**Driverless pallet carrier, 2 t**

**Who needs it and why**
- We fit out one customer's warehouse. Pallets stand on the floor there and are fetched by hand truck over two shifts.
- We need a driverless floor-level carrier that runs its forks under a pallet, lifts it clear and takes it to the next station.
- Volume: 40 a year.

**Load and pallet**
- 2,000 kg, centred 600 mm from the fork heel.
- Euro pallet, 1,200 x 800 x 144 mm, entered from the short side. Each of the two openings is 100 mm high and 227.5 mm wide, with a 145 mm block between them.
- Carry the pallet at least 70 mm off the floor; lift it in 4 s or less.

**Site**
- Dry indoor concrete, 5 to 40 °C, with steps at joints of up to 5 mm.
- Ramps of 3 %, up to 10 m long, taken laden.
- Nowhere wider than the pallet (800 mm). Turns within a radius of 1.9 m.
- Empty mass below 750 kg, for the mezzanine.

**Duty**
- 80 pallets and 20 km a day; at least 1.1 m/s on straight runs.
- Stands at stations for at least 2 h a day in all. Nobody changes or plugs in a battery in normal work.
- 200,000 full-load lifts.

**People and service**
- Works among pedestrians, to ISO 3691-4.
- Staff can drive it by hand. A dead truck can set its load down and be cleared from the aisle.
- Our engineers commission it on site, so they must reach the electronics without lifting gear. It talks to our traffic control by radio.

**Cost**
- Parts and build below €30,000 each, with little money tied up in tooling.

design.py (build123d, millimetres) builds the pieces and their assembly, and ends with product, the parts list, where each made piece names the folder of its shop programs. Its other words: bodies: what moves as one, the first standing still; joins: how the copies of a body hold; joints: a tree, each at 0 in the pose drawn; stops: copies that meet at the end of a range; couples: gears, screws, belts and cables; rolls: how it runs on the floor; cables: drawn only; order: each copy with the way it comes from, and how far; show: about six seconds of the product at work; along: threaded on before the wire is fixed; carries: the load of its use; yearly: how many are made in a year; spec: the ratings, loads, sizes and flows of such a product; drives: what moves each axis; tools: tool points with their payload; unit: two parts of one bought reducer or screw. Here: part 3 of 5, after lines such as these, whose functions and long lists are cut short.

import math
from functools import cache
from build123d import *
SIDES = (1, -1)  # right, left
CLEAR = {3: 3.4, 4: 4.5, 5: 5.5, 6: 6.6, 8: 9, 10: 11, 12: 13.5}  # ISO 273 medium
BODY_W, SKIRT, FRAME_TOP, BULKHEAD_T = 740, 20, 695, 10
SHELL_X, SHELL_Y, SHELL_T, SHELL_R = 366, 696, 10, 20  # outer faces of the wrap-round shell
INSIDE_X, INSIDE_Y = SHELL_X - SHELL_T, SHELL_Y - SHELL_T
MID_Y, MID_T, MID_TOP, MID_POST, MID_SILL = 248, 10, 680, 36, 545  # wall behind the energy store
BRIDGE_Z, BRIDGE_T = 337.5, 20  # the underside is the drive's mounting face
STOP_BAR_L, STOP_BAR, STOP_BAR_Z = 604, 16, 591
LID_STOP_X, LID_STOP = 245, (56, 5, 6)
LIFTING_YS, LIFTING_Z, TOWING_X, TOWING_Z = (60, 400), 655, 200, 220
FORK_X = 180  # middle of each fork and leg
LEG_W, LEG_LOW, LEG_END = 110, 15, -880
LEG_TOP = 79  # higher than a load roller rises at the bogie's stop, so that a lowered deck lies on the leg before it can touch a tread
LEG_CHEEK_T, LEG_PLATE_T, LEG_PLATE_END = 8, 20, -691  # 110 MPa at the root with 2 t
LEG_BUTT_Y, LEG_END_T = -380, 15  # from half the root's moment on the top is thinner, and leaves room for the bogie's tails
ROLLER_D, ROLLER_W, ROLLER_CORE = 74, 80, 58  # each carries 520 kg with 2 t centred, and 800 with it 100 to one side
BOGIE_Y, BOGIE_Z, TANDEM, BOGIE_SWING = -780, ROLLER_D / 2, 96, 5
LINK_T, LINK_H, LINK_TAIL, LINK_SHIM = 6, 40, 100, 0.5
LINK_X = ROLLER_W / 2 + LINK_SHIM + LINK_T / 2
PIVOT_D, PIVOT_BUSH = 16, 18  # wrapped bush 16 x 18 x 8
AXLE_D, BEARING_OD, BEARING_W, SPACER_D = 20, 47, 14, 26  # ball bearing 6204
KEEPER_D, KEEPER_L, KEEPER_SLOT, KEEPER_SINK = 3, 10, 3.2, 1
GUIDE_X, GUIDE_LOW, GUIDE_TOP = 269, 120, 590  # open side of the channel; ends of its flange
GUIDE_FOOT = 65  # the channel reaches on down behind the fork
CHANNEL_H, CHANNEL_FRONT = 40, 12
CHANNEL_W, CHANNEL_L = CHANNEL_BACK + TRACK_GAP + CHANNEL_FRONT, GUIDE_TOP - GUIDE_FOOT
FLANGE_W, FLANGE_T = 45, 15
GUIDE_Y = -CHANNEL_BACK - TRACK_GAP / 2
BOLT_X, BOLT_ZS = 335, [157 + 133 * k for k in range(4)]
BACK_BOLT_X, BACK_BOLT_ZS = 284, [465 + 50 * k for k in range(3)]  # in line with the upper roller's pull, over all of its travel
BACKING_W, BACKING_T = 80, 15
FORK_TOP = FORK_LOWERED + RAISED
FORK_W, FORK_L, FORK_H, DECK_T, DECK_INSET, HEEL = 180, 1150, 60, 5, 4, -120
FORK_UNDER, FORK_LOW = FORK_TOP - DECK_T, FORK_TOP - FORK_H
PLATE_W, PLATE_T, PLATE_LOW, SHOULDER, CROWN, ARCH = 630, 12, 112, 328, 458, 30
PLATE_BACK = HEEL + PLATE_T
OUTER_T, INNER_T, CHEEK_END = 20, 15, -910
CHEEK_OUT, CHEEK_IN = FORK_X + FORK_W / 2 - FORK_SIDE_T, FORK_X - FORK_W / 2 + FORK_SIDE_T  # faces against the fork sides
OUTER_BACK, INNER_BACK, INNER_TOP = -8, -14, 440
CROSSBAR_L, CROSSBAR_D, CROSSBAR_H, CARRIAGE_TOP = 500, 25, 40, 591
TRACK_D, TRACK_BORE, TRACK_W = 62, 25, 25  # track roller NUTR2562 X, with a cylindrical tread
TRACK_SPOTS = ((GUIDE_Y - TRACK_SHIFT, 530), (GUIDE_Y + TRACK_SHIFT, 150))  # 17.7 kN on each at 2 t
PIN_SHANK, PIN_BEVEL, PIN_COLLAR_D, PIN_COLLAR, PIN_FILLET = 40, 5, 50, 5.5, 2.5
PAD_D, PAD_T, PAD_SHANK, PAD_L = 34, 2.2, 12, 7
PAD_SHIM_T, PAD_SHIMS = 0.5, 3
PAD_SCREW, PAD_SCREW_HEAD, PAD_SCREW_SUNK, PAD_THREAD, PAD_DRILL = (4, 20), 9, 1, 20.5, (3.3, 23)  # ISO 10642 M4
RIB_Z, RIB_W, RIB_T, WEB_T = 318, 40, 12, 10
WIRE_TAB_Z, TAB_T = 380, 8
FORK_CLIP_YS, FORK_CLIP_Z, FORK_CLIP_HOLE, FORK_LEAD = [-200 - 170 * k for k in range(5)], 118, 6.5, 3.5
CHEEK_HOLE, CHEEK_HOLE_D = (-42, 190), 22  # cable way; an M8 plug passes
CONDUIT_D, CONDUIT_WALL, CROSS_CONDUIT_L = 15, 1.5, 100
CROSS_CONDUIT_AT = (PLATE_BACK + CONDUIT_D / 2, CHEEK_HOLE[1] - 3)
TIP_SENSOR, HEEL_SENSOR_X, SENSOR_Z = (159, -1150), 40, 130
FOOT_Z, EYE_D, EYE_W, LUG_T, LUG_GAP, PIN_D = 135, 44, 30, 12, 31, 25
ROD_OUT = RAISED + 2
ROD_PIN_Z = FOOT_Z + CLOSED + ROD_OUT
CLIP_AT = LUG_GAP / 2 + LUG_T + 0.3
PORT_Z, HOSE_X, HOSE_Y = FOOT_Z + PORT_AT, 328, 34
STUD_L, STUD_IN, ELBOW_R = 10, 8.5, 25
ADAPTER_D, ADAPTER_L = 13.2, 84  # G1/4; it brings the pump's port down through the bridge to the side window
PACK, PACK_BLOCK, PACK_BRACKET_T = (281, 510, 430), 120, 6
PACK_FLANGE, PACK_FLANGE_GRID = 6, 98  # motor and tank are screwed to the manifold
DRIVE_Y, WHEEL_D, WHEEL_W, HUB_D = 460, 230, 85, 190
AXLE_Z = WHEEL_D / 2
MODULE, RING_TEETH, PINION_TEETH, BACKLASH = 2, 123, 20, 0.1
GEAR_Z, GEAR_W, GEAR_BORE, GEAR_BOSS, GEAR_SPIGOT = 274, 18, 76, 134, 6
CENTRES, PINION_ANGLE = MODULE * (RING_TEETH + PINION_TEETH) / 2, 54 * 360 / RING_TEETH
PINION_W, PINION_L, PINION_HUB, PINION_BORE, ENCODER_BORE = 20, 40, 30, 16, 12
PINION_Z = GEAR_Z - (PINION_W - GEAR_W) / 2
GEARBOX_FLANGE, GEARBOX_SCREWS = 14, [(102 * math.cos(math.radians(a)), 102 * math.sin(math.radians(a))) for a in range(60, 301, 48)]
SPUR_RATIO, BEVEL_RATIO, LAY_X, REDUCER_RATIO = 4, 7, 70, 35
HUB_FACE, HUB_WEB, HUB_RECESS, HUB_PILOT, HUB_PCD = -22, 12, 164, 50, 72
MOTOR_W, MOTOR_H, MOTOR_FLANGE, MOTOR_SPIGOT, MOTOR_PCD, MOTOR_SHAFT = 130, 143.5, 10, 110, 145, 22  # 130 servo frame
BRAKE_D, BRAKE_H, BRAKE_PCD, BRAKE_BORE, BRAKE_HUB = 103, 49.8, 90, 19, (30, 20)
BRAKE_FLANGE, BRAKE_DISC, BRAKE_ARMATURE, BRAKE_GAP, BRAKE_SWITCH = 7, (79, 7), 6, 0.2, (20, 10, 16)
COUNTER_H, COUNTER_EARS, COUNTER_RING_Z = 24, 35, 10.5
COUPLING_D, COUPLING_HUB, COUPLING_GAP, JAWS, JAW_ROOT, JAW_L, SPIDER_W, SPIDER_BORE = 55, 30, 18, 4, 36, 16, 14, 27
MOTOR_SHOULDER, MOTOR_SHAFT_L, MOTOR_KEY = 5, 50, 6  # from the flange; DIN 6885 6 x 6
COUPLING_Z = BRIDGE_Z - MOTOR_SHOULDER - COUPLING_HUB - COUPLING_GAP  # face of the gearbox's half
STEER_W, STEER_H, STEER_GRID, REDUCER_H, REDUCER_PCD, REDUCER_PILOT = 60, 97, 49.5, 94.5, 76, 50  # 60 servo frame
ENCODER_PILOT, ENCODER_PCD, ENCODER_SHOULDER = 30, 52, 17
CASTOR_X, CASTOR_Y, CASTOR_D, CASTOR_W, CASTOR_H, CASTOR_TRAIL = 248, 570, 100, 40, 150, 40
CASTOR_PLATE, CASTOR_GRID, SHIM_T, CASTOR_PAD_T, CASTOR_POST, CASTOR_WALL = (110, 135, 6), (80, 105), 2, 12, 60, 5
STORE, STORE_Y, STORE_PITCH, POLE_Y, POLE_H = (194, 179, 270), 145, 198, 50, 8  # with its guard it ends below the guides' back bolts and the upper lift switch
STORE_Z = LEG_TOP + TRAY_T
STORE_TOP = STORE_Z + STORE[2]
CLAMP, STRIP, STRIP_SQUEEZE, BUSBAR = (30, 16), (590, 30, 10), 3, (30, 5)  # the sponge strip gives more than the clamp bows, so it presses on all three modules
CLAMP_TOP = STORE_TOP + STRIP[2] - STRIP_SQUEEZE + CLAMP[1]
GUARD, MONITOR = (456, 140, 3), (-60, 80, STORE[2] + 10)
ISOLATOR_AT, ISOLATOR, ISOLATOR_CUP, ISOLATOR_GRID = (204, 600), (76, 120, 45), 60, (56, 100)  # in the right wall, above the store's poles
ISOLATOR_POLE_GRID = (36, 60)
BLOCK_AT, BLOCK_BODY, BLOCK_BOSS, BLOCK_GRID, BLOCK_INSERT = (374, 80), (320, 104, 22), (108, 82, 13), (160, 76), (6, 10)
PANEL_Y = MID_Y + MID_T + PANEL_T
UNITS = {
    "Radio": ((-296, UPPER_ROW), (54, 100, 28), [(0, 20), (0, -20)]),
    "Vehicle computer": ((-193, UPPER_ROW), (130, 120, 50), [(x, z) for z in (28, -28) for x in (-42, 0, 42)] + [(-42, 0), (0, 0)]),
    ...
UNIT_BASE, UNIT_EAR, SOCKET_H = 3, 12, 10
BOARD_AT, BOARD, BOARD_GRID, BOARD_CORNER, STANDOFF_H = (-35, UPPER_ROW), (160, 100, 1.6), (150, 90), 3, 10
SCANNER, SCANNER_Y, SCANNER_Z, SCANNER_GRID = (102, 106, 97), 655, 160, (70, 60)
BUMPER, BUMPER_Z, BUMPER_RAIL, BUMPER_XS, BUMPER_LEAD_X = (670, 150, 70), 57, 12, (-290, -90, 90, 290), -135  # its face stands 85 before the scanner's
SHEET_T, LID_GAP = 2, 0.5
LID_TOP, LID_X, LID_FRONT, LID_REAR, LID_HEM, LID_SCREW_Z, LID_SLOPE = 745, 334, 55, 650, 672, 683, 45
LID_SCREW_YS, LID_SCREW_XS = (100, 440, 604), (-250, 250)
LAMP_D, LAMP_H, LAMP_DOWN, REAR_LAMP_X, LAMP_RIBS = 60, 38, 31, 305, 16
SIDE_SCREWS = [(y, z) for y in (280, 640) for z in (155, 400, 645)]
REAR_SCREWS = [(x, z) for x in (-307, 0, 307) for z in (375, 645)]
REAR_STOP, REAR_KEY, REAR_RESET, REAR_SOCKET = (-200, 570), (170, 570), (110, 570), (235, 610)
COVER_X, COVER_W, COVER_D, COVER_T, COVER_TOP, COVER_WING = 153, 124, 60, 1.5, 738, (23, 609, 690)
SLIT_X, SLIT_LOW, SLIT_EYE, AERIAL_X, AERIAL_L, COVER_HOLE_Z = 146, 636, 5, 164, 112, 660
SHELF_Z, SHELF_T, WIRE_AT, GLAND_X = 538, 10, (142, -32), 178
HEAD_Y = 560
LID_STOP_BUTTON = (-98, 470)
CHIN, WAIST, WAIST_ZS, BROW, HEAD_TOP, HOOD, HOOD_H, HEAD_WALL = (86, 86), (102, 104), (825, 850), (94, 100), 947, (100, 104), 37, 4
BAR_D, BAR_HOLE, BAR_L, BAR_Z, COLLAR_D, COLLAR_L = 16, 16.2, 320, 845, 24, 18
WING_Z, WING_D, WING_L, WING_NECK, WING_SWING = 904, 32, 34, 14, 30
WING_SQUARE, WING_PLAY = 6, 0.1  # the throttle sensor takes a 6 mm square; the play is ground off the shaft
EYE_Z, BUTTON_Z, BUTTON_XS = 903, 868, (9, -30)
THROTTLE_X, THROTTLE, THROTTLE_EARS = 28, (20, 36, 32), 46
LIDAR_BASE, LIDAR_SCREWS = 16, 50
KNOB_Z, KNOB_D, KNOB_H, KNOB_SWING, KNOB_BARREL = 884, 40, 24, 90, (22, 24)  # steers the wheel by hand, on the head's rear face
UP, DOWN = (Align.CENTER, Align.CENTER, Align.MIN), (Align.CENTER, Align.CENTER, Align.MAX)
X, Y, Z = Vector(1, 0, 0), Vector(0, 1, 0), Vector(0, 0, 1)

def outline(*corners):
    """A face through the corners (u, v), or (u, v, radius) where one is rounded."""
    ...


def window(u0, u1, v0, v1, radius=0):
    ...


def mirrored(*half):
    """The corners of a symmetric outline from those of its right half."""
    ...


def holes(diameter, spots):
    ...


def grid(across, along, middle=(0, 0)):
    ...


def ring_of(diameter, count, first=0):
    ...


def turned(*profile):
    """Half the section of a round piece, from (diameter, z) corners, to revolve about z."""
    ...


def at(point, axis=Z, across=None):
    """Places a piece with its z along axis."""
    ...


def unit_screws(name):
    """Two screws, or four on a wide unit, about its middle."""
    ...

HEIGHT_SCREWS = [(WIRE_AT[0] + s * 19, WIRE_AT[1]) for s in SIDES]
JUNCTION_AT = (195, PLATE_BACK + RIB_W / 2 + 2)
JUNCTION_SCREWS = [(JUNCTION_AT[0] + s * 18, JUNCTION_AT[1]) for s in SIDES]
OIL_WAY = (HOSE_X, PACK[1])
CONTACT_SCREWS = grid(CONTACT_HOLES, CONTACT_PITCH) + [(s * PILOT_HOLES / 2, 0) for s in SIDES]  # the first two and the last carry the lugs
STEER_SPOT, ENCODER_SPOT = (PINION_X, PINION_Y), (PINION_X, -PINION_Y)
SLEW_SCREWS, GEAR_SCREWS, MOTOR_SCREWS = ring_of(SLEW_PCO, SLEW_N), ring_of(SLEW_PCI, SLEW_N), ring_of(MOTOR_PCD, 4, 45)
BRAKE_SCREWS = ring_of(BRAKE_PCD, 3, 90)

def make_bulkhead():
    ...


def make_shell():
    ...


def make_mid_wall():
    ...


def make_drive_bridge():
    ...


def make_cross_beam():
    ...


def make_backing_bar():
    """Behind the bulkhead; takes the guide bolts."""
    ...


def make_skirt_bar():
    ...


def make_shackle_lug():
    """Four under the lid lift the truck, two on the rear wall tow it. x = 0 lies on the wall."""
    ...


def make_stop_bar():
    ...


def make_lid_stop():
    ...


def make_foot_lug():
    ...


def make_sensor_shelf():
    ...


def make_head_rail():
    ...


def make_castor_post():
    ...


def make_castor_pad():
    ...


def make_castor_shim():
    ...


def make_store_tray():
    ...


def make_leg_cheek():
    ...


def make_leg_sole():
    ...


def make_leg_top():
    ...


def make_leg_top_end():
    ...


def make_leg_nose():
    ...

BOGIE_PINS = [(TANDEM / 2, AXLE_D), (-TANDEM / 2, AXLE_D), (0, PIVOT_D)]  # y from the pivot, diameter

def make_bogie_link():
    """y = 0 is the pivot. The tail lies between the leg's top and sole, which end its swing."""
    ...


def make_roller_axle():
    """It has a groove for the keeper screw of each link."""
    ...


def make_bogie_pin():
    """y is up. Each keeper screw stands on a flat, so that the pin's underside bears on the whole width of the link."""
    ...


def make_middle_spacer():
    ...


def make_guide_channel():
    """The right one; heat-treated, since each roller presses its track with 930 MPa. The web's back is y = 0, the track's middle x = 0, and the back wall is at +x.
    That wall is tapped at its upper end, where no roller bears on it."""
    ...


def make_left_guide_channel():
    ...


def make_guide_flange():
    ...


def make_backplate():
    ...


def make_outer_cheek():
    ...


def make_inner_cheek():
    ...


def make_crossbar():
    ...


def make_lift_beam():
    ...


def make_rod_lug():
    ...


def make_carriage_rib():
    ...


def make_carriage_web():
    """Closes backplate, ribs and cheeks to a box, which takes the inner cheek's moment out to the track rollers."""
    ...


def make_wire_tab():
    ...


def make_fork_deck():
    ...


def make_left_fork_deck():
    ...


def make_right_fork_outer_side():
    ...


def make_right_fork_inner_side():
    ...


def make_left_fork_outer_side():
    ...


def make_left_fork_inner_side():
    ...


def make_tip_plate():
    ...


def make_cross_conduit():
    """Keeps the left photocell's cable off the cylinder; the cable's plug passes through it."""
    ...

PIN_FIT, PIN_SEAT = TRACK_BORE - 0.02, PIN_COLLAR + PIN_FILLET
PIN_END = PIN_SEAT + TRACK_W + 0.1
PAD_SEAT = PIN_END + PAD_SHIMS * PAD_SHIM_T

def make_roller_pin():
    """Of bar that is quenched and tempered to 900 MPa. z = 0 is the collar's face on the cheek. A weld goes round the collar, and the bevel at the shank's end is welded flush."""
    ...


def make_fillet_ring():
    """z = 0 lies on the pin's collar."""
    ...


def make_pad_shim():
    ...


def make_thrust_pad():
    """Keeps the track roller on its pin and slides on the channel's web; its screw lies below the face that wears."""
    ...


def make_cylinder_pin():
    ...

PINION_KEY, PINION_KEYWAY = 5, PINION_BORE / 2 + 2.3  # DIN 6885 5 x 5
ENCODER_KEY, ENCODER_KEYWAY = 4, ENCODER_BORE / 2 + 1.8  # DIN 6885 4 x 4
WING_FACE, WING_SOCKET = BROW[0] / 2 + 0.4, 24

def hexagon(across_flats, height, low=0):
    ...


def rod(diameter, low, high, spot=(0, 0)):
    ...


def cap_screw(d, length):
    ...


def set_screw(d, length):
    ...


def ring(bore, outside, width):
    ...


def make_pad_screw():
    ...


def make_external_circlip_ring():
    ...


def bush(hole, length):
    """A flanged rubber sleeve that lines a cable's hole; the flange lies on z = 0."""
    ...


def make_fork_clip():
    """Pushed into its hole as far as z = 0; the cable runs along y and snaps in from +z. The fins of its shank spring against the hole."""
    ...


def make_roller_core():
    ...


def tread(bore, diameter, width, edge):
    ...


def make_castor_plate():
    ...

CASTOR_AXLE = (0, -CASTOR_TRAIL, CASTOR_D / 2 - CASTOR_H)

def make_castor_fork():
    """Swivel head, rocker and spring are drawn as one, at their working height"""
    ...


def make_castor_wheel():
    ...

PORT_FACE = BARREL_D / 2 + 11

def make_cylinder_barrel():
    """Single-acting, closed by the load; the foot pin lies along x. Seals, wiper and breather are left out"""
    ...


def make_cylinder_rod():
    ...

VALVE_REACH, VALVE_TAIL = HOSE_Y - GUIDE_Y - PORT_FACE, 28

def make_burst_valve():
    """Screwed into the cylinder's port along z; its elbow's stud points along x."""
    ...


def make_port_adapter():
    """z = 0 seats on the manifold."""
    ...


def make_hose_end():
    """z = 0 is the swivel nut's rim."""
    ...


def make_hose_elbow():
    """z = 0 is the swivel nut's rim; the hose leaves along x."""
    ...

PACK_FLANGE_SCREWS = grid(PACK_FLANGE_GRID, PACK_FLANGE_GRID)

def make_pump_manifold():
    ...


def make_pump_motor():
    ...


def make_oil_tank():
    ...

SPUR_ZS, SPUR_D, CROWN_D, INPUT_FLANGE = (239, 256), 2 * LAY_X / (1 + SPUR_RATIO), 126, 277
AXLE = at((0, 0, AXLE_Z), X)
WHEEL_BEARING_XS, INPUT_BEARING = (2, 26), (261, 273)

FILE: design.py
def make_gearbox_housing():
    under, case_low = GEAR_Z - GEARBOX_FLANGE, WHEEL_D + 3
    with BuildPart() as housing:
        add([rod(228, under, GEAR_Z), rod(GEAR_BORE - 0.04, GEAR_Z, GEAR_Z + 10)])
        with BuildSketch(Plane.XY.offset(case_low)):  # spur case
            Circle(36)
            add(holes(124, [(LAY_X, 0)]))
            add(outline((-13, -33), (47, -57), (47, 57), (-13, 33)))
        extrude(amount=under - case_low)
        for z, back, half in ((case_low, 112, 42), (AXLE_Z, 98, 58)):  # column
            with BuildSketch(Plane.XY.offset(z)):
                add(window(47, back, -half, half, 12))
        loft()
        with Locations(AXLE):
            add(revolve(turned((0, -8), (84, -8), (98, 46), (146, 46), (146, 100, 10), (112, 100), (106, 106), (0, 106)), Axis.Z, mode=Mode.PRIVATE))
            add(hexagon(19, 6, 106))  # oil level plug
            add([rod(62, -8, 2), rod(68, 2, 45), rod(44, 45, 51), rod(CROWN_D + 6, 51, 92)], mode=Mode.SUBTRACT)
        low, high = SPUR_ZS[0] - 1, SPUR_ZS[1] + 1
        add([rod(34.1, high, INPUT_FLANGE), rod(COUPLING_D + 3, INPUT_FLANGE - 1, COUPLING_Z), rod(45.1, INPUT_BEARING[0] - 0.05, INPUT_BEARING[1] + 0.05), rod(SPUR_D + 4, low, high),
             rod(SPUR_RATIO * SPUR_D + 3, low, high, (LAY_X, 0)), rod(24.1, 170, high + 10, (LAY_X, 0))], mode=Mode.SUBTRACT)
        add([rod(CLEAR[10], under, GEAR_Z, spot) for spot in GEARBOX_SCREWS], mode=Mode.SUBTRACT)
    return housing.part


def keyed(diameter, key, low, high, play=0):
    """A shaft with its parallel key on +x, or with play the bore that takes both."""
    reach = diameter / 2 + 0.4 * key + 2 * play
    return [rod(diameter + play, low, high), Solid.make_box(reach, key + play, high - low, Plane((0, -(key + play) / 2, low)))]


def jaws(first):
    """The jaws of one coupling half, on z = 0; each is as wide as a lobe of the spider, and the first one starts so many widths from +x."""
    width, section = 90 / JAWS, turned((JAW_ROOT, 0), (COUPLING_D, 0), (COUPLING_D, JAW_L), (JAW_ROOT, JAW_L))
    return [Rot(0, 0, (first + 4 * k) * width) * Solid.revolve(section, width, Axis.Z) for k in range(JAWS)]


def make_gearbox_input():
    with BuildPart() as shaft:
        add([rod(SPUR_D - 0.2, SPUR_ZS[0], SPUR_ZS[1] + 2), rod(34, SPUR_ZS[1] + 2, INPUT_FLANGE), rod(45, *INPUT_BEARING), rod(COUPLING_D, INPUT_FLANGE, COUPLING_Z)])
        with Locations((0, 0, COUPLING_Z)):
            add(jaws(0))
    return shaft.part


COUPLING_SCREW_Z, MOTOR_KEY_TOP = COUPLING_GAP + COUPLING_HUB / 2, MOTOR_SHAFT / 2 + 0.4 * MOTOR_KEY


def make_coupling_hub():
    """z = 0 is the face of the gearbox's half. It lies against the motor shaft's shoulder, with a set screw on the key."""
    with BuildPart() as hub:
        add(rod(COUPLING_D, COUPLING_GAP, COUPLING_GAP + COUPLING_HUB))
        with Locations((0, 0, COUPLING_GAP - JAW_L)):
            add(jaws(2))
        add(keyed(MOTOR_SHAFT, MOTOR_KEY, COUPLING_GAP, COUPLING_GAP + COUPLING_HUB, 0.02), mode=Mode.SUBTRACT)
        with Locations(at((0, 0, COUPLING_SCREW_Z), X)):
            Cylinder(2.5, COUPLING_D, align=UP, mode=Mode.SUBTRACT)
    return hub.part


def make_coupling_spider():
    """z = 0 lies on the gearbox's half; its ring keeps the halves apart."""
    with BuildPart() as spider:
        with Locations((0, 0, COUPLING_GAP / 2)):
            Cylinder(COUPLING_D / 2 - 0.5, SPIDER_W)
            Cylinder(JAW_ROOT / 2 - 2, COUPLING_GAP)
        add(jaws(0) + jaws(2), mode=Mode.SUBTRACT)
        Hole(SPIDER_BORE / 2)
    return spider.part


def make_gearbox_layshaft():
    crown_top = AXLE_Z + CROWN_D / 2
    with BuildPart() as shaft:
        revolve(turned((0, crown_top - 20), (12, crown_top - 20), (CROWN_D / BEVEL_RATIO, crown_top), (24, crown_top + 3), (24, SPUR_ZS[0]), (SPUR_RATIO * SPUR_D - 0.2, SPUR_ZS[0]),
                       (SPUR_RATIO * SPUR_D - 0.2, SPUR_ZS[1]), (24, SPUR_ZS[1]), (24, SPUR_ZS[1] + 10), (0, SPUR_ZS[1] + 10)), Axis.Z)
    return shaft.part


def make_gearbox_output():
    """Wheel flange, shaft and crown wheel, along z."""
    pilot, face = HUB_PILOT - 0.04, LAY_X - CROWN_D / BEVEL_RATIO / 2 - 0.3
    with BuildPart() as shaft:
        revolve(turned((0, HUB_FACE - 11), (pilot - 2, HUB_FACE - 11), (pilot, HUB_FACE - 10), (pilot, HUB_FACE), (94, HUB_FACE), (94, -9), (40, -9), (40, 52), (CROWN_D, 52),
                       (CROWN_D, face), (CROWN_D - 40, face + 3), (CROWN_D - 44, face - 2), (0, face - 2)), Axis.Z)
        add([rod(10, HUB_FACE, -9, spot) for spot in ring_of(HUB_PCD, 6)], mode=Mode.SUBTRACT)
    return shaft.part


def servo_case(width, height, flange, spigot, screws, hole, bore):
    """A square servo motor's case on z = 0, with its corners relieved for the flange screws."""
    relief = width - 2 * abs(screws[0][0])
    with BuildPart() as case:
        with BuildSketch():
            RectangleRounded(width, width, width / 16)
        extrude(amount=height)
        with Locations(*[(math.copysign(width / 2, x), math.copysign(width / 2, y), flange) for x, y in screws]):
            Box(relief + 2 * hole, relief + 2 * hole, height, align=UP, mode=Mode.SUBTRACT)
        for turn in range(0, 360, 90):  # cooling grooves
            with Locations(Rot(0, 0, turn)):
                with Locations(*[(width / 2, k * width / 10, height * 0.45) for k in (-1.5, -0.5, 0.5, 1.5)]):
                    Box(width / 20, width / 25, height * 0.5, mode=Mode.SUBTRACT)
        add(rod(spigot - 0.04, -3, 0))
        add([rod(hole, 0, flange, spot) for spot in screws] + [rod(bore + 1, 14, height - 24)], mode=Mode.SUBTRACT)
    return case.part


MOTOR_PLUG, BRAKE_PLUG, COUNTER_PLUGS = (MOTOR_W / 2 + 18, -32, 112), (0, -BRAKE_D / 2 - 8, 40), [(s * 8, -37, 13) for s in SIDES]

def make_traction_motor():
    with BuildPart() as motor:
        add(servo_case(MOTOR_W, MOTOR_H, MOTOR_FLANGE, MOTOR_SPIGOT, MOTOR_SCREWS, CLEAR[8], 68))
        with Locations((MOTOR_PLUG[0] - 2, 5, MOTOR_PLUG[2])):
            Box(36, 50, 44)  # terminal box
        with Locations(at(MOTOR_PLUG, Y)):
            Cylinder(11, 14, align=UP)
        add([rod(25.1, -3, MOTOR_H)] + [rod(5, MOTOR_H - 15, MOTOR_H, spot) for spot in BRAKE_SCREWS], mode=Mode.SUBTRACT)
    return motor.part


def make_traction_rotor():
    hub = MOTOR_H + BRAKE_FLANGE
    with BuildPart() as rotor:
        add(keyed(MOTOR_SHAFT, MOTOR_KEY, 1 - MOTOR_SHOULDER - COUPLING_HUB, -1 - MOTOR_SHOULDER) + [rod(MOTOR_SHAFT, -MOTOR_SHAFT_L, 0)])
        add([rod(25, -MOTOR_SHOULDER, MOTOR_H), rod(68, 14.2, MOTOR_H - 24.2), rod(BRAKE_BORE, MOTOR_H, hub)])
        add(keyed(BRAKE_BORE, MOTOR_KEY, hub, hub + BRAKE_HUB[1]) + [rod(12, MOTOR_H, MOTOR_H + BRAKE_H + 16)])
    return rotor.part


ARMATURE_Z = BRAKE_FLANGE + BRAKE_DISC[1]
COIL_Z = ARMATURE_Z + BRAKE_ARMATURE + BRAKE_GAP
BRAKE_SWITCH_PLUG = (0, -BRAKE_D / 2 - BRAKE_SWITCH[1] + 2, COIL_Z + 2)


def make_brake_body():
    with BuildPart() as body:
        add(rod(BRAKE_D, COIL_Z, BRAKE_H))
        chamfer(body.edges().group_by(Axis.Z)[-1], 1)
        add([rod(BRAKE_D, 0, BRAKE_FLANGE), rod(BRAKE_D - 1, ARMATURE_Z + 0.1, COIL_Z - BRAKE_GAP)] + [rod(9, 0, COIL_Z + 1, spot) for spot in BRAKE_SCREWS])  # flange, armature and sleeves
        with Locations(at(BRAKE_PLUG, Y)):
            Cylinder(6, 12, align=UP)
        add([rod(BRAKE_HUB[0] + 1, 0, BRAKE_H)] + [rod(5.3, 0, BRAKE_H, spot) for spot in BRAKE_SCREWS], mode=Mode.SUBTRACT)
        add([rod(3, BRAKE_H - 8, BRAKE_H, (s * COUNTER_EARS, 0)) for s in SIDES], mode=Mode.SUBTRACT)
    return body.part


def make_brake_switch():
    """On the coil's flank, across the air gap: it changes over whenever the armature lifts, by the coil or by hand."""
    with BuildPart() as switch:
        with Locations(BRAKE_SWITCH_PLUG):
            Box(*BRAKE_SWITCH, align=(Align.CENTER, Align.MIN, Align.CENTER))
        add(rod(BRAKE_D, 0, BRAKE_H), mode=Mode.SUBTRACT)
    return switch.part


def make_brake_lever():
    """The hand release: a yoke on two pivots, which frees the brake only while its knob is held up, and springs back."""
    level, inside, knob = 36, BRAKE_D / 2 + 2, 103
    with BuildPart() as lever:
        with BuildSketch(Plane.XY.offset(level)):
            Circle(inside + 4)
            Circle(inside, mode=Mode.SUBTRACT)
            add(window(-BRAKE_D, BRAKE_D, -BRAKE_D, -10), mode=Mode.SUBTRACT)
        extrude(amount=8, both=True)
        with Locations(*[at((0, 0, level), X * s) for s in SIDES]):
            add(rod(10, BRAKE_D / 2, inside + 7))
        with Locations(at((0, 0, level), Y)):
            add(rod(8, inside + 1, knob))
        with Locations((0, knob, level)):
            Sphere(11)
    return lever.part


def make_brake_disc():
    low, top = BRAKE_FLANGE + 0.05, BRAKE_FLANGE + BRAKE_HUB[1]
    with BuildPart() as disc:
        add([rod(BRAKE_DISC[0], low, low + BRAKE_DISC[1]), rod(BRAKE_HUB[0], low, top)])
        add(keyed(BRAKE_BORE, MOTOR_KEY, BRAKE_FLANGE, top, 0.04), mode=Mode.SUBTRACT)
    return disc.part


def make_traction_encoder():
    with BuildPart() as encoder:
        add(rod(58, 0, COUNTER_H))
        fillet(encoder.edges().group_by(Axis.Z)[-1], 3)
        with BuildSketch():
            SlotCenterToCenter(2 * COUNTER_EARS, 12)
        extrude(amount=2)
        with Locations(*[at(plug, Y) for plug in COUNTER_PLUGS]):
            Cylinder(6, 14, align=UP)
        add([rod(13, 0, 4), rod(33, 4, 17)] + [rod(CLEAR[3], 0, 2, (s * COUNTER_EARS, 0)) for s in SIDES], mode=Mode.SUBTRACT)
        with Locations(at((0, 0, COUNTER_RING_Z), Y)):
            Cylinder(3, 30, align=UP, mode=Mode.SUBTRACT)  # the key reaches the ring's set screw
    return encoder.part


def make_encoder_ring():
    with BuildPart() as part:
        Cylinder(16, 12)
        Hole(6.02)
        with Locations(at((0, 0, 0), Y)):
            Cylinder(2, 16, align=UP, mode=Mode.SUBTRACT)
    return part.part


STEER_SCREWS, STEER_PLUG, ENCODER_PLUGS = grid(STEER_GRID, STEER_GRID), (0, -STEER_W / 2 - 10, STEER_H - 13), [(s * 9, 0, 52) for s in SIDES]
STEER_FEEDBACK_PLUG = (0, 0, STEER_H + SOCKET_H)  # of the motor's own encoder, by which the drive commutates
SHAFT_END, SHAFT_SHOULDER = PINION_Z + 1 - BRIDGE_Z, PINION_Z + PINION_L - BRIDGE_Z


def make_steering_reducer():
    with BuildPart() as case:
        add([rod(REDUCER_PCD + 12, 0, 6), rod(STEER_W, 6, 66), rod(REDUCER_PILOT - 0.04, -12, 0)])
        with BuildSketch(Plane.XY.offset(66)):
            RectangleRounded(STEER_W, STEER_W, 4)
        extrude(amount=REDUCER_H - 66)
        add([rod(22.1, -12, 8), rod(46, 8, 54), rod(26.1, 54, REDUCER_H), rod(42.1, 59.95, 69.05), rod(50, REDUCER_H - 4, REDUCER_H)], mode=Mode.SUBTRACT)
        add([rod(CLEAR[5], 0, 6, spot) for spot in ring_of(REDUCER_PCD, 4)] + [rod(4, REDUCER_H - 12, REDUCER_H, spot) for spot in STEER_SCREWS], mode=Mode.SUBTRACT)
    return case.part


def make_reducer_carrier():
    with BuildPart() as carrier:
        add([rod(45, 8.1, 53), rod(22, SHAFT_SHOULDER, 8.1), rod(PINION_BORE - 0.02, SHAFT_END, SHAFT_SHOULDER)])
        add(keyed(PINION_BORE - 0.02, PINION_KEY - 0.02, SHAFT_END + 4, SHAFT_SHOULDER - 4))
        add([rod(11, 20, 53), rod(5, SHAFT_END, SHAFT_END + 13)], mode=Mode.SUBTRACT)
    return carrier.part


def make_reducer_sun():
    with BuildPart() as sun:
        add([rod(10, 21, 54.1), rod(26, 54.1, REDUCER_H - 5), rod(42, 60, 69)])  # with its bearing
        add(keyed(14, 5, REDUCER_H - 31, REDUCER_H, 0.04), mode=Mode.SUBTRACT)
    return sun.part


def make_steering_motor():
    with BuildPart() as motor:
        add(servo_case(STEER_W, STEER_H, 7, 50, STEER_SCREWS, CLEAR[4], 30))
        with Locations(at(STEER_PLUG, Y)):
            Cylinder(8, 12, align=UP)
        with Locations(STEER_FEEDBACK_PLUG):
            Cylinder(6, SOCKET_H, align=DOWN)
        add(rod(15.1, -3, STEER_H - 8), mode=Mode.SUBTRACT)
    return motor.part


def make_steering_rotor():
    with BuildPart() as rotor:
        add(keyed(14, 5, -30, -8) + [rod(14, -8, -3), rod(15, -3, STEER_H - 9), rod(30, 14.2, STEER_H - 24.2)])
    return rotor.part


def make_steering_encoder():
    with BuildPart() as encoder:
        add([rod(ENCODER_PCD + 11, 0, 4), rod(40, 4, 42), rod(ENCODER_PILOT - 0.04, -12, 0)] + [rod(12, 42, z, (x, y)) for x, y, z in ENCODER_PLUGS])
        add([rod(ENCODER_SHOULDER + 0.1, -12, 10), rod(25, 10, 20)] + [rod(CLEAR[4], 0, 4, spot) for spot in ring_of(ENCODER_PCD, 3, 180)], mode=Mode.SUBTRACT)
    return encoder.part


def make_encoder_shaft():
    with BuildPart() as shaft:
        add([rod(ENCODER_BORE - 0.02, SHAFT_END, SHAFT_SHOULDER), rod(ENCODER_SHOULDER, SHAFT_SHOULDER, 10.1), rod(24, 10.1, 19.9)])
        add(keyed(ENCODER_BORE - 0.02, ENCODER_KEY - 0.02, SHAFT_END + 15, SHAFT_SHOULDER - 4))
        add(rod(5, SHAFT_END, SHAFT_END + 13), mode=Mode.SUBTRACT)
    return shaft.part


# ---------------------------------------------------------------- bought units: electrics
def make_store_module():
    with BuildPart() as module:
        Box(*STORE, align=UP)
        fillet(module.edges().filter_by(Axis.Z), 10)
        with Locations(*[(k * 30, s * STORE[1] / 2, STORE[2] / 2) for k in range(-2, 3) for s in SIDES]):
            Box(14, 8, STORE[2] - 60, mode=Mode.SUBTRACT)  # cooling ribs
        for s in SIDES:
            add(rod(26, STORE[2], STORE[2] + POLE_H, (0, s * POLE_Y)))
            add(rod(10, STORE[2] + POLE_H - 18, STORE[2] + POLE_H, (0, s * POLE_Y)), mode=Mode.SUBTRACT)
        add(rod(10, STORE[2], MONITOR[2], MONITOR[:2]))  # socket of the alarm contact and CAN; the poles are dead until it is plugged
    return module.part


ISOLATOR_WELL, ISOLATOR_POLES = -12, grid(*ISOLATOR_POLE_GRID)
ISOLATOR_SPINDLE = ((10, -8, 0), (18, -12, -8))  # diameter, from, to: the handle's shaft and the collar that keeps it in the case


def make_isolator():
    """z = 0 lies on the shell's inside; its cup ends flush with the outside."""
    with BuildPart() as case:
        Box(*ISOLATOR, align=DOWN)
        fillet(case.edges().filter_by(Axis.Z), 4)
        add([rod(ISOLATOR_CUP, 0, SHELL_T)] + [rod(15, -ISOLATOR[2] - SOCKET_H, 0, spot) for spot in ISOLATOR_POLES])
        add([rod(ISOLATOR_CUP - 5, ISOLATOR_WELL, SHELL_T)] + [rod(5, -12, 0, spot) for spot in grid(*ISOLATOR_GRID)], mode=Mode.SUBTRACT)
        with Locations((0, 0, ISOLATOR_WELL)):
            add([rod(diameter + 0.1, low, high) for diameter, low, high in ISOLATOR_SPINDLE], mode=Mode.SUBTRACT)
    return case.part


def make_isolator_handle():
    with BuildPart() as handle:
        Cylinder(ISOLATOR_CUP / 2 - 5, 3, align=UP)
        with BuildSketch():
            SlotOverall(ISOLATOR_CUP - 12, 10, rotation=90)
        extrude(amount=SHELL_T - ISOLATOR_WELL - 1)
        with Locations(at((0, 14, 13), X)):
            Hole(3.5)  # for a padlock
        add([rod(*step) for step in ISOLATOR_SPINDLE])
    return handle.part


def make_clamp_strip():
    with BuildPart() as strip:
        Box(*STRIP, align=UP)
    return strip.part


@cache
def plate_unit(name):
    """A unit of the electronics plate: y = 0 is its base, and its keyed sockets look to +y."""
    _, (width, height, depth), sockets = UNITS[name]
    with BuildPart() as unit:
        with BuildSketch(Plane.XZ):
            RectangleRounded(width, height, 4)
            add(holes(CLEAR[4], unit_screws(name)), mode=Mode.SUBTRACT)
        extrude(amount=-UNIT_BASE)
        with BuildSketch(Plane.XZ):
            RectangleRounded(width - 2, height - 2 * UNIT_EAR, 20 if name == "Horn" or "contactor" in name else 3)
        extrude(amount=-depth)
        chamfer(unit.edges().group_by(Axis.Y)[-1], 1.5)
        if "drive" in name or name in ("Vehicle computer", "Converter", "Charge switch"):  # cooling fins
            with Locations(*[(s * width / 2, y, 0) for s in SIDES for y in range(9, depth - 6, 7)]):
                Box(10, 3.5, height, mode=Mode.SUBTRACT)
        with Locations(*[at((x, depth, z), Y) for x, z in sockets]):
            Cylinder(7.5, SOCKET_H, align=UP)
    return unit.part


@cache
def barrel_sensor(d, nose, tail):
    """A threaded barrel with its lock nut on z = 0; it looks along -z, and its plug is at the tail."""
    with BuildPart() as sensor:
        add([rod(d, -nose, tail - 6), hexagon(d + 4, 4), rod(d - 3, 0, tail)])
    return sensor.part


SENSOR_TAIL, ZERO_NOSE = 20, BRIDGE_Z - GEAR_Z - GEAR_W - 6
HEIGHT_CASE, JUNCTION, JUNCTION_SOCKETS = (48, 30, 62), (62, 62, 22), [(x, 38) for x in (-21, -7, 7, 21)]


def make_height_encoder():
    with BuildPart() as encoder:
        Box(*HEIGHT_CASE, align=UP)
        fillet(encoder.edges().filter_by(Axis.Z), 4)
        add([rod(20, -SHELF_T - 26, 0), hexagon(22, 14, -SHELF_T - 20), rod(12, 0, HEIGHT_CASE[2] + SOCKET_H)])
        add([rod(4, 0, 10, (x - WIRE_AT[0], 0)) for x, _ in HEIGHT_SCREWS], mode=Mode.SUBTRACT)
    return encoder.part


def make_wire_eye():
    with BuildPart() as part:
        add([rod(4, -7, 0), hexagon(7, 4), rod(4, 4, 12)])
    return part.part


def make_junction_box():
    with BuildPart() as box:
        with Locations((0, 18)):
            Box(*JUNCTION, align=UP)
        fillet(box.edges().filter_by(Axis.Z), 5)
        add([rod(10, -SOCKET_H, 0, spot) for spot in JUNCTION_SOCKETS])
        add([rod(CLEAR[4], 0, JUNCTION[2], (x - JUNCTION_AT[0], 0)) for x, _ in JUNCTION_SCREWS], mode=Mode.SUBTRACT)
    return box.part


def make_aerial():
    with BuildPart() as aerial:
        revolve(turned((0, -10), (6, -10), (6, 0), (10, 0), (10, 8), (4, 14), (3, AERIAL_L, 1), (0, AERIAL_L)), Axis.Z)
    return aerial.part


SCANNER_PLUG = (0, 14, SCANNER[2])


def make_safety_scanner():
    """y = 0 is its back, z = 0 the face that carries the optics."""
    with BuildPart() as scanner:
        with BuildSketch():
            add(outline(*mirrored((SCANNER[0] / 2, 0, 3), (SCANNER[0] / 2, SCANNER[1], 40))))
        extrude(amount=SCANNER[2])
        chamfer(scanner.edges().group_by(Axis.Z)[-1], 2)
        add(rod(12, SCANNER[2] - 10, SCANNER[2], SCANNER_PLUG[:2]), mode=Mode.SUBTRACT)  # M12 x 1.5 for its gland
        with Locations(*[at((x, 0, z), Y) for x, z in grid(*SCANNER_GRID, (0, SCANNER[2] / 2))]):
            Cylinder(2.5, 10, align=UP, mode=Mode.SUBTRACT)
    return scanner.part


def make_scanner_optics():
    with BuildPart() as hood:
        revolve(turned((0, 0), (94, 0), (94, -6), (72, -46), (78, -46), (78, -55, 4), (0, -55)), Axis.Z)
    return hood.part


def make_bumper_rail():
    with BuildPart() as rail:
        with BuildSketch(Plane.XZ):
            Rectangle(BUMPER[0], BUMPER[2])
            add(holes(6, [(x, 0) for x in BUMPER_XS]), mode=Mode.SUBTRACT)
        extrude(amount=-BUMPER_RAIL)
        with Locations(at((BUMPER_LEAD_X, 0, 0), -Y)):
            Cylinder(6, SHELL_T + 2, align=UP)
    return rail.part


def make_bumper_cushion():
    with BuildPart() as cushion:
        with BuildSketch():
            add(outline(*mirrored((BUMPER[0] / 2, BUMPER_RAIL), (BUMPER[0] / 2, BUMPER[1], 50))))
        extrude(amount=BUMPER[2] / 2, both=True)
        fillet(cushion.edges().filter_by(lambda e: abs(e.center().Z) > 1 and e.center().Y > BUMPER_RAIL + 1), 12)
    return cushion.part


def make_lamp_base():
    with BuildPart() as base:
        add([rod(LAMP_D, 0, 4), rod(20, -14, 0), rod(16, 4, 18)])
    return base.part


def make_lamp_lens():
    with BuildPart() as lens:
        revolve(turned((LAMP_D - 3, 4), (LAMP_D - 7, LAMP_H, 24), (0, LAMP_H), (0, LAMP_H - 2), (LAMP_D - 11, LAMP_H - 2, 22), (LAMP_D - 7, 4)), Axis.Z)
        rib = extrude(turned((LAMP_D - 1.6, 4), (LAMP_D - 5.6, LAMP_H - 0.5, 22), (12, LAMP_H - 0.5), (12, LAMP_H - 1.5), (LAMP_D - 9, LAMP_H - 1.5, 22.5), (LAMP_D - 5, 4)), 1, both=True, mode=Mode.PRIVATE)
        with PolarLocations(0, LAMP_RIBS):
            add(rib)
    return lens.part


def panel_switch(collar, pocket):
    with BuildPart() as body:
        add(rod(29, 0, collar))
        chamfer(body.edges().group_by(Axis.Z)[-1], 1.5)
        add(rod(22, -14, 0))
        add(rod(pocket, -8, collar), mode=Mode.SUBTRACT)
    return body.part


def make_stop_head():
    with BuildPart() as head:
        revolve(turned((0, -2), (16, -2), (16, 13), (37, 18, 1.5), (38, 25, 4), (0, 27)), Axis.Z)
    return head.part


def make_key_lock():
    with BuildPart() as lock:
        add(rod(18, -8, 9))
        with BuildSketch(Plane.YZ):
            add(outline(*mirrored((4, 9), (4, 17), (12, 17, 5), (12, 38, 8))))
        extrude(amount=1, both=True)
    return lock.part


CONTACTS_PLUG = (0, 0, -42)


def make_switch_contacts():
    """Screws onto a switch's barrel behind the panel."""
    with BuildPart() as block:
        add(rod(30, -16, 0))
        with Locations((0, 0, -16)):
            Box(24, 36, -16 - CONTACTS_PLUG[2], align=DOWN)
        add(rod(22, -13, 0), mode=Mode.SUBTRACT)
    return block.part


@cache
def bezelled(d, bezel, high, long):
    """A threaded panel part with its bezel on z = 0."""
    with BuildPart() as part:
        add(rod(bezel, 0, high))
        chamfer(part.edges().group_by(Axis.Z)[-1], high / 3)
        add(rod(d, -long, 0))
    return part.part


LIDAR_PLUG, THROTTLE_PLUG = (-24, 30, -LIDAR_BASE - 8), (0, THROTTLE[1] / 2 + 2, 8)


def make_navigation_scanner():
    """z = 0 is the top of the head's housing."""
    width, depth = BROW[0] - 2 * HEAD_WALL - 0.5, BROW[1] - 2 * HEAD_WALL - 0.5
    with BuildPart() as scanner:
        with BuildSketch():
            RectangleRounded(width, depth, 4)
        extrude(amount=-LIDAR_BASE)
        add([rod(60, 0, HOOD_H - 8), rod(10, LIDAR_PLUG[2], 0, LIDAR_PLUG[:2])])  # turning optics and socket
        with Locations(*[at((s * width / 2, y * LIDAR_SCREWS / 2, -LIDAR_BASE / 2), -X * s) for s in SIDES for y in SIDES]):
            Cylinder(2, 9, align=UP, mode=Mode.SUBTRACT)
    return scanner.part


def make_scanner_hood():
    with BuildPart() as hood:
        with BuildSketch():
            RectangleRounded(*HOOD, 16)
        extrude(amount=HOOD_H)
        fillet(hood.edges().group_by(Axis.Z)[-1], 14)
        add(rod(76, 0, HOOD_H - 5), mode=Mode.SUBTRACT)
    return hood.part


def sector(radius, half_angle, half_length):
    """About the x axis, opening upward."""
    rim = [(radius * math.sin(math.radians(a)), radius * math.cos(math.radians(a))) for a in (-half_angle, 0, half_angle)]
    wire = Wire([Edge.make_line((0, 0), rim[0]), Edge.make_three_point_arc(*rim), Edge.make_line(rim[2], (0, 0))])
    return Solid.extrude(Plane.YZ.offset(-half_length) * Face(wire), X * 2 * half_length)


def make_throttle_sensor():
    with BuildPart() as sensor:
        Box(*THROTTLE)
        with Locations((0, 0, -THROTTLE[2] / 2)):
            Box(THROTTLE[0], THROTTLE_EARS + 9, 2, align=UP)
        with Locations(at(THROTTLE_PLUG, -Y)):
            Cylinder(4, 3, align=UP)
        with Locations(at((0, 0, 0), X)):
            Hole(9.05)
        add([sector(13.5, 10 + WING_SWING, 5.05)] + [rod(3.2, -THROTTLE[2], 0, (0, s * THROTTLE_EARS / 2)) for s in SIDES], mode=Mode.SUBTRACT)
    return sensor.part


def make_throttle_rotor():
    with BuildPart() as rotor:
        Cylinder(9, THROTTLE[0], rotation=(0, 90, 0))
        add(sector(13, 10, 5))
        Box(THROTTLE[0], WING_SQUARE + 0.05, WING_SQUARE + 0.05, mode=Mode.SUBTRACT)
    return rotor.part


KNOB_STOP = Pos(0, 0, -10) * Rot(0, 90, 0)


def make_steering_sensor():
    """A threaded barrel with its bezel on z = 0."""
    with BuildPart() as sensor:
        add(bezelled(KNOB_BARREL[0], 30, 3, KNOB_BARREL[1]))
        add([rod(6.05, -16, 3), KNOB_STOP * sector(8.5, 10 + KNOB_SWING, 3.05)], mode=Mode.SUBTRACT)
    return sensor.part


def make_steering_knob():
    with BuildPart() as knob:
        add(rod(KNOB_D, 3.5, 10))
        with BuildSketch(Plane.XY.offset(10)):
            SlotOverall(KNOB_D - 2, 12)
        extrude(amount=KNOB_H - 10)
        fillet(knob.edges().group_by(Axis.Z)[-1], 3)
        add([rod(6, -15.9, 3.5), KNOB_STOP * sector(8, 10, 3)])
    return knob.part


# ---------------------------------------------------------------- places
TURNED_OVER = {1: Location(), -1: Rot(0, 180, 0)}
TURNED_ROUND = {1: Location(), -1: Rot(0, 0, 180)}
LEG_CHEEK_XS = [s * FORK_X + k * (LEG_W - LEG_CHEEK_T) / 2 for s in SIDES for k in SIDES]
BOGIES = [(s * FORK_X, BOGIE_Y, BOGIE_Z) for s in SIDES]
ROLLERS = [(x, y + s * TANDEM / 2, z) for x, y, z in BOGIES for s in SIDES]
ROLLER_ENDS = [(at(centre, X * s), s) for centre in ROLLERS for s in SIDES]
LINKS = [Pos(x + s * LINK_X, y, z) for x, y, z in BOGIES for s in SIDES]
SHACKLE_LUGS = [at((s * INSIDE_X, y, LIFTING_Z), Y, -X * s) for s in SIDES for y in LIFTING_YS] + [at((s * TOWING_X, SHELL_Y, TOWING_Z), X, Y) for s in SIDES]
TRACKS = [((s * CHEEK_OUT, y, z), X * s) for s in SIDES for y, z in TRACK_SPOTS]
CHANNELS = [at((s * (GUIDE_X + CHANNEL_H), GUIDE_Y, GUIDE_FOOT + CHANNEL_L / 2), Z * s, Y) for s in SIDES]
CYLINDER_PINS = [(0, GUIDE_Y, z) for z in (FOOT_Z, ROD_PIN_Z)]
HOSE_END = at((VALVE_TAIL + STUD_L - STUD_IN, HOSE_Y, PORT_Z), X)
ADAPTER = at((*OIL_WAY, PACK[2] - PACK_BLOCK / 2), -Z, -Y)
HOSE_ELBOW = ADAPTER * Pos(0, 0, ADAPTER_L + STUD_L - STUD_IN)
CASTORS = [Pos(s * CASTOR_X, CASTOR_Y, CASTOR_H) for s in SIDES]
DRIVE, ON_DRIVE = Pos(0, DRIVE_Y, 0), Pos(0, DRIVE_Y, BRIDGE_Z)
WHEEL = DRIVE * AXLE
STEER, ENCODER = ON_DRIVE * Pos(*STEER_SPOT), ON_DRIVE * Pos(*ENCODER_SPOT)
STEER_MESH, ENCODER_MESH = (Rot(0, 0, s * PINION_ANGLE + 180 / PINION_TEETH) for s in SIDES)  # a gap faces the ring's tooth
PINION_DROP = Pos(0, 0, PINION_Z - BRIDGE_Z)
BLOCK = at((SHELL_X, *BLOCK_AT), X)
ON_ISOLATOR = at((INSIDE_X, *ISOLATOR_AT), X)
CONTACT_SEATS = [BLOCK * at((u, v, -BLOCK_BOSS[2]), -Z, -X) for u, v in CONTACT_SCREWS]
BLOCK_SEATS = [BLOCK * at((u, v, -SHELL_T), -Z) for u, v in grid(*BLOCK_GRID)]
POLES = [(k * STORE_PITCH, STORE_Y + s * POLE_Y, STORE_TOP + POLE_H + BUSBAR[1]) for k in (1, 0, -1) for s in SIDES]  # the first two carry the lugs
TIE_L, TIE_TOP, TIE_NUT, GUARD_WASHER = 335, CLAMP_TOP + 25, 6.8, (8.4, 24, 2)
GUARD_Z = CLAMP_TOP + TIE_NUT + GUARD_WASHER[2]
MODULES = [Pos(k * STORE_PITCH, STORE_Y, STORE_Z) for k in (1, 0, -1)]
IO_BOARD = at((BOARD_AT[0], PANEL_Y + STANDOFF_H, BOARD_AT[1]), Y, -X)
LID_LEAN = math.sin(math.radians(LID_SLOPE))
LAMPS = [at((x, y + s * LAMP_DOWN * LID_LEAN, LID_TOP - LAMP_DOWN * LID_LEAN), (0, s, 1)) for x, y, s in ((0, LID_FRONT, -1), (REAR_LAMP_X, LID_REAR, 1), (-REAR_LAMP_X, LID_REAR, 1))]
LID_SCREWS = [at((s * (SHELL_X + SHEET_T), y, LID_SCREW_Z), X * s) for y in LID_SCREW_YS for s in SIDES] + [at((x, SHELL_Y + SHEET_T, LID_SCREW_Z), Y) for x in LID_SCREW_XS]
PANEL_FIXINGS = [at((s * (SHELL_X + SHEET_T), y, z), X * s) for s in SIDES for y, z in SIDE_SCREWS] + [at((x, SHELL_Y + SHEET_T, z), Y) for x, z in REAR_SCREWS]
SWITCHES = [Pos(*LID_STOP_BUTTON, LID_TOP)] + [at((x, SHELL_Y + SHEET_T, z), Y) for x, z in (REAR_STOP, REAR_KEY, REAR_RESET)]
SERVICE_SOCKET = at((REAR_SOCKET[0], SHELL_Y + SHEET_T, REAR_SOCKET[1]), Y)
HEAD = Pos(0, HEAD_Y, 0)
HEAD_FRONT = HEAD_Y - BROW[1] / 2
RANGE_FINDER, HEAD_BUTTONS = at((0, HEAD_FRONT, EYE_Z), -Y), [at((x, HEAD_FRONT, BUTTON_Z), -Y) for x in BUTTON_XS]
WINGS = [HEAD * at((s * WING_FACE, 0, WING_Z), X * s, -Y * s) for s in SIDES]
KNOB = HEAD * at((0, BROW[1] / 2, KNOB_Z), Y, Z)
COLLARS = [HEAD * at((s * WAIST[0] / 2, 0, BAR_Z), X * s, Y) for s in SIDES]
TIP_SENSORS = [(s * TIP_SENSOR[0], TIP_SENSOR[1], SENSOR_Z) for s in SIDES]
SCANNER_GLAND = Pos(0, SCANNER_Y, SCANNER_Z) * Pos(*SCANNER_PLUG)
UNIT_PLACE = {name: Pos(x, PANEL_Y, z) for name, ((x, z), _, _) in UNITS.items()}


def copies(piece, places):
    return [place * piece for place in places]


if __name__ == "__main__":
    assembly = Compound(children=[
        # chassis
        Pos(0, 0, 0) * make_bulkhead(),  # Bulkhead-1
        Pos(0, 0, 0) * make_shell(),  # Shell-1
        Pos(0, MID_Y, 0) * make_mid_wall(),  # Mid wall-1
        Pos(0, 0, BRIDGE_Z) * make_drive_bridge(),  # Drive bridge-1
        Pos(0, BULKHEAD_T, LEG_TOP) * make_cross_beam(),  # Cross beam-1
        *copies(make_backing_bar(), [Pos(0, BULKHEAD_T + BACKING_T / 2, 0) * TURNED_ROUND[s] for s in SIDES]),  # Backing bar
        Pos(0, 0, STOP_BAR_Z) * make_stop_bar(),  # Stop bar-1
        Pos(0, BULKHEAD_T, SKIRT) * make_skirt_bar(),  # Skirt bar-1
        *copies(make_shackle_lug(), SHACKLE_LUGS),  # Shackle lug
        *copies(make_lid_stop(), [Pos(s * LID_STOP_X, 0, FRAME_TOP) for s in SIDES]),  # Lid stop
        *copies(make_foot_lug(), [Pos(s * (LUG_GAP + LUG_T) / 2, 0, FOOT_Z) for s in SIDES]),  # Foot lug
        Pos(COVER_X, 0, SHELF_Z) * make_sensor_shelf(),  # Sensor shelf-1
        Pos(0, HEAD_Y, FRAME_TOP) * make_head_rail(),  # Head rail-1
        *copies(make_castor_post(), [c * Pos(0, 0, SHIM_T + CASTOR_PAD_T) for c in CASTORS]),  # Castor post
        *copies(make_castor_pad(), [c * Pos(0, 0, SHIM_T) for c in CASTORS]),  # Castor pad
        Pos(0, STORE_Y, LEG_TOP) * make_store_tray(),  # Store tray-1
        # legs and load rollers
        *copies(make_leg_cheek(), [Pos(x, 0, 0) for x in LEG_CHEEK_XS]),  # Leg cheek
        *copies(make_leg_sole(), [Pos(s * FORK_X, 0, LEG_LOW) for s in SIDES]),  # Leg sole
        *copies(make_leg_top(), [Pos(s * FORK_X, 0, LEG_TOP - LEG_PLATE_T) for s in SIDES]),  # Leg top
        *copies(make_leg_top_end(), [Pos(s * FORK_X, 0, LEG_TOP - LEG_END_T) for s in SIDES]),  # Leg top end
        *copies(make_leg_nose(), [Pos(s * FORK_X, LEG_END, LEG_LOW) for s in SIDES]),  # Leg nose
        *copies(make_roller_axle(), [at(centre, X) for centre in ROLLERS]),  # Roller axle
        *copies(ring(PIVOT_D + 0.03, PIVOT_BUSH + 0.03, LEG_CHEEK_T), [at((x - LEG_CHEEK_T / 2, BOGIE_Y, BOGIE_Z), X) for x in LEG_CHEEK_XS]),  # Bogie bush
        *copies(make_bogie_pin(), [at(pivot, X) for pivot in BOGIES]),  # Bogie pin
        *copies(make_bogie_link(), LINKS),  # Bogie link
        *copies(set_screw(KEEPER_D, KEEPER_L), [link * Pos(0, y, d / 2 - KEEPER_SINK + KEEPER_L) for link in LINKS for y, d in BOGIE_PINS]),  # Keeper screw
        *copies(make_roller_core(), [at(centre, X) for centre in ROLLERS]),  # Load roller core
        *copies(tread(ROLLER_CORE, ROLLER_D, ROLLER_W, 3), [at(centre, X) for centre in ROLLERS]),  # Load roller tread
        *copies(ring(AXLE_D, 28.6, BEARING_W), [end * Pos(0, 0, ROLLER_W / 2 - BEARING_W) for end, _ in ROLLER_ENDS]),  # Roller bearing inner ring
        *copies(ring(28.7, BEARING_OD, BEARING_W), [end * Pos(0, 0, ROLLER_W / 2 - BEARING_W) for end, _ in ROLLER_ENDS]),  # Roller bearing outer ring
        *copies(ring(AXLE_D + 0.1, 28, LINK_SHIM), [end * Pos(0, 0, ROLLER_W / 2) for end, _ in ROLLER_ENDS]),  # Side spacer
        *copies(make_middle_spacer(), [at(centre, X) * Pos(0, 0, BEARING_W - ROLLER_W / 2) for centre in ROLLERS]),  # Middle spacer
        # castors
        *copies(make_castor_shim(), CASTORS),  # Castor shim
        *copies(make_castor_plate(), CASTORS),  # Castor plate
        *copies(make_castor_fork(), CASTORS),  # Castor fork
        *copies(make_castor_wheel(), [c * at(CASTOR_AXLE, X) for c in CASTORS]),  # Castor wheel

        *copies(cap_screw(10, 20), [c * at((x, y, -CASTOR_PLATE[2]), -Z) for c in CASTORS for x, y in grid(*CASTOR_GRID)]),  # Castor screw
        # guides
        CHANNELS[0] * make_guide_channel(),  # Guide channel-1
        CHANNELS[1] * make_left_guide_channel(),  # Left guide channel-1
        *copies(make_guide_flange(), [Pos(0, -FLANGE_T / 2, 0) * TURNED_ROUND[s] for s in SIDES]),  # Guide flange
        *copies(cap_screw(12, 40), [at((s * BOLT_X, -FLANGE_T, z), -Y) for s in SIDES for z in BOLT_ZS]),  # Guide bolt
        *copies(ring(13, 24, 2.5), [at((s * BACK_BOLT_X, BULKHEAD_T + BACKING_T, z), Y) for s in SIDES for z in BACK_BOLT_ZS]),  # Guide washer
        *copies(cap_screw(12, 40), [at((s * BACK_BOLT_X, BULKHEAD_T + BACKING_T + 2.5, z), Y) for s in SIDES for z in BACK_BOLT_ZS]),  # Guide back bolt
        # carriage
        Pos(0, HEEL, 0) * make_backplate(),  # Backplate-1
        *copies(make_outer_cheek(), [Pos(s * (CHEEK_OUT - OUTER_T / 2), 0, 0) for s in SIDES]),  # Outer cheek
        *copies(make_inner_cheek(), [Pos(s * (CHEEK_IN + INNER_T / 2), 0, 0) for s in SIDES]),  # Inner cheek
        Pos(0, PLATE_BACK, CARRIAGE_TOP) * make_crossbar(),  # Crossbar-1
        Pos(0, INNER_BACK, ROD_PIN_Z) * make_lift_beam(),  # Lift beam-1
        *copies(make_rod_lug(), [Pos(s * (LUG_GAP + LUG_T) / 2, 0, ROD_PIN_Z) for s in SIDES]),  # Rod lug
        *copies(make_carriage_rib(), [Pos(0, PLATE_BACK, z + RIB_T / 2) * TURNED_OVER[s] for z in (RIB_Z, FORK_UNDER) for s in SIDES]),  # Carriage rib
        *copies(make_carriage_web(), [Pos(0, PLATE_BACK + RIB_W + WEB_T / 2, 0) * TURNED_ROUND[s] for s in SIDES]),  # Carriage web
        at((-CROSS_CONDUIT_L / 2, *CROSS_CONDUIT_AT), X) * make_cross_conduit(),  # Cross conduit-1
        *copies(bush(CHEEK_HOLE_D, INNER_T), [at((s * CHEEK_IN, *CHEEK_HOLE), -X * s) for s in SIDES]),  # Cheek bush
        Pos(*WIRE_AT, WIRE_TAB_Z) * make_wire_tab(),  # Wire tab-1
        Pos(FORK_X, HEEL, FORK_TOP - DECK_T / 2) * make_fork_deck(),  # Fork deck-1
        Pos(-FORK_X, HEEL, FORK_TOP - DECK_T / 2) * make_left_fork_deck(),  # Left fork deck-1
        Pos(FORK_X + FORK_W / 2, HEEL, FORK_UNDER) * make_right_fork_outer_side(),  # Right fork outer side-1
        Pos(FORK_X - FORK_W / 2, HEEL, FORK_UNDER) * make_right_fork_inner_side(),  # Right fork inner side-1
        Pos(-FORK_X - FORK_W / 2, HEEL, FORK_UNDER) * make_left_fork_outer_side(),  # Left fork outer side-1
        Pos(-FORK_X + FORK_W / 2, HEEL, FORK_UNDER) * make_left_fork_inner_side(),  # Left fork inner side-1
        *copies(make_tip_plate(), [Pos(*spot) for spot in TIP_SENSORS]),  # Tip plate
        *copies(make_fork_clip(), [at((s * (CHEEK_IN + INNER_T), y, FORK_CLIP_Z), X * s, Z) for s in SIDES for y in FORK_CLIP_YS]),  # Fork clip
        *copies(make_roller_pin(), [at(*track) for track in TRACKS]),  # Roller pin
        *copies(make_fillet_ring(), [at(*track) * Pos(0, 0, PIN_COLLAR) for track in TRACKS]),  # Fillet ring
        *copies(ring(TRACK_BORE, 36, TRACK_W), [at(*track) * Pos(0, 0, PIN_SEAT) for track in TRACKS]),  # Track roller inner ring
        *copies(tread(36.1, TRACK_D, TRACK_W - 1, 0.6), [at(*track) * Pos(0, 0, PIN_SEAT + TRACK_W / 2) for track in TRACKS]),  # Track roller outer ring
        *copies(make_pad_shim(), [at(*track) * Pos(0, 0, PIN_END + k * PAD_SHIM_T) for track in TRACKS for k in range(PAD_SHIMS)]),  # Pad shim
        *copies(make_thrust_pad(), [at(*track) * Pos(0, 0, PAD_SEAT) for track in TRACKS]),  # Thrust pad
        *copies(make_pad_screw(), [at(*track) * Pos(0, 0, PAD_SEAT + PAD_T - PAD_SCREW_SUNK) for track in TRACKS]),  # Pad screw
        *copies(barrel_sensor(12, 18, SENSOR_TAIL), [at(spot, Y) for spot in TIP_SENSORS]),  # Tip photocell
        at((HEEL_SENSOR_X, PLATE_BACK, SENSOR_Z), Y) * barrel_sensor(12, PLATE_T - 1, SENSOR_TAIL),  # Heel photocell-1
        Pos(*JUNCTION_AT, RIB_Z + RIB_T) * make_junction_box(),  # Junction box-1
        *copies(cap_screw(4, 30), [Pos(x, y, RIB_Z + RIB_T + JUNCTION[2]) for x, y in JUNCTION_SCREWS]),  # Junction screw
        Pos(*WIRE_AT, WIRE_TAB_Z) * make_wire_eye(),  # Wire end-1
        # hydraulics
        Pos(0, GUIDE_Y, FOOT_Z) * make_cylinder_barrel(),  # Cylinder barrel-1
        Pos(0, GUIDE_Y, FOOT_Z + ROD_OUT) * make_cylinder_rod(),  # Cylinder rod-1
        *copies(make_cylinder_pin(), [at(pin, X) for pin in CYLINDER_PINS]),  # Cylinder pin
        *copies(make_external_circlip_ring(), [at(pin, X * s, Y * s) * Pos(0, 0, CLIP_AT + 0.05) for pin in CYLINDER_PINS for s in SIDES]),  # Circlip
        at((0, GUIDE_Y + PORT_FACE, PORT_Z), Y) * make_burst_valve(),  # Burst valve-1
        HOSE_END * make_hose_end(),  # Hose end-1
        HOSE_ELBOW * make_hose_elbow(),  # Hose elbow-1
        ADAPTER * make_port_adapter(),  # Port adapter-1
        Pos(*PACK) * make_pump_manifold(),  # Pump manifold-1
        Pos(*PACK) * make_pump_motor(),  # Pump motor-1
        Pos(*PACK) * make_oil_tank(),  # Oil tank-1
        *copies(cap_screw(6, 16), [Pos(*PACK) * at((x, s * (PACK_BLOCK / 4 + PACK_FLANGE), z), Y * s) for s in SIDES for x, z in PACK_FLANGE_SCREWS]),  # Pack flange screw
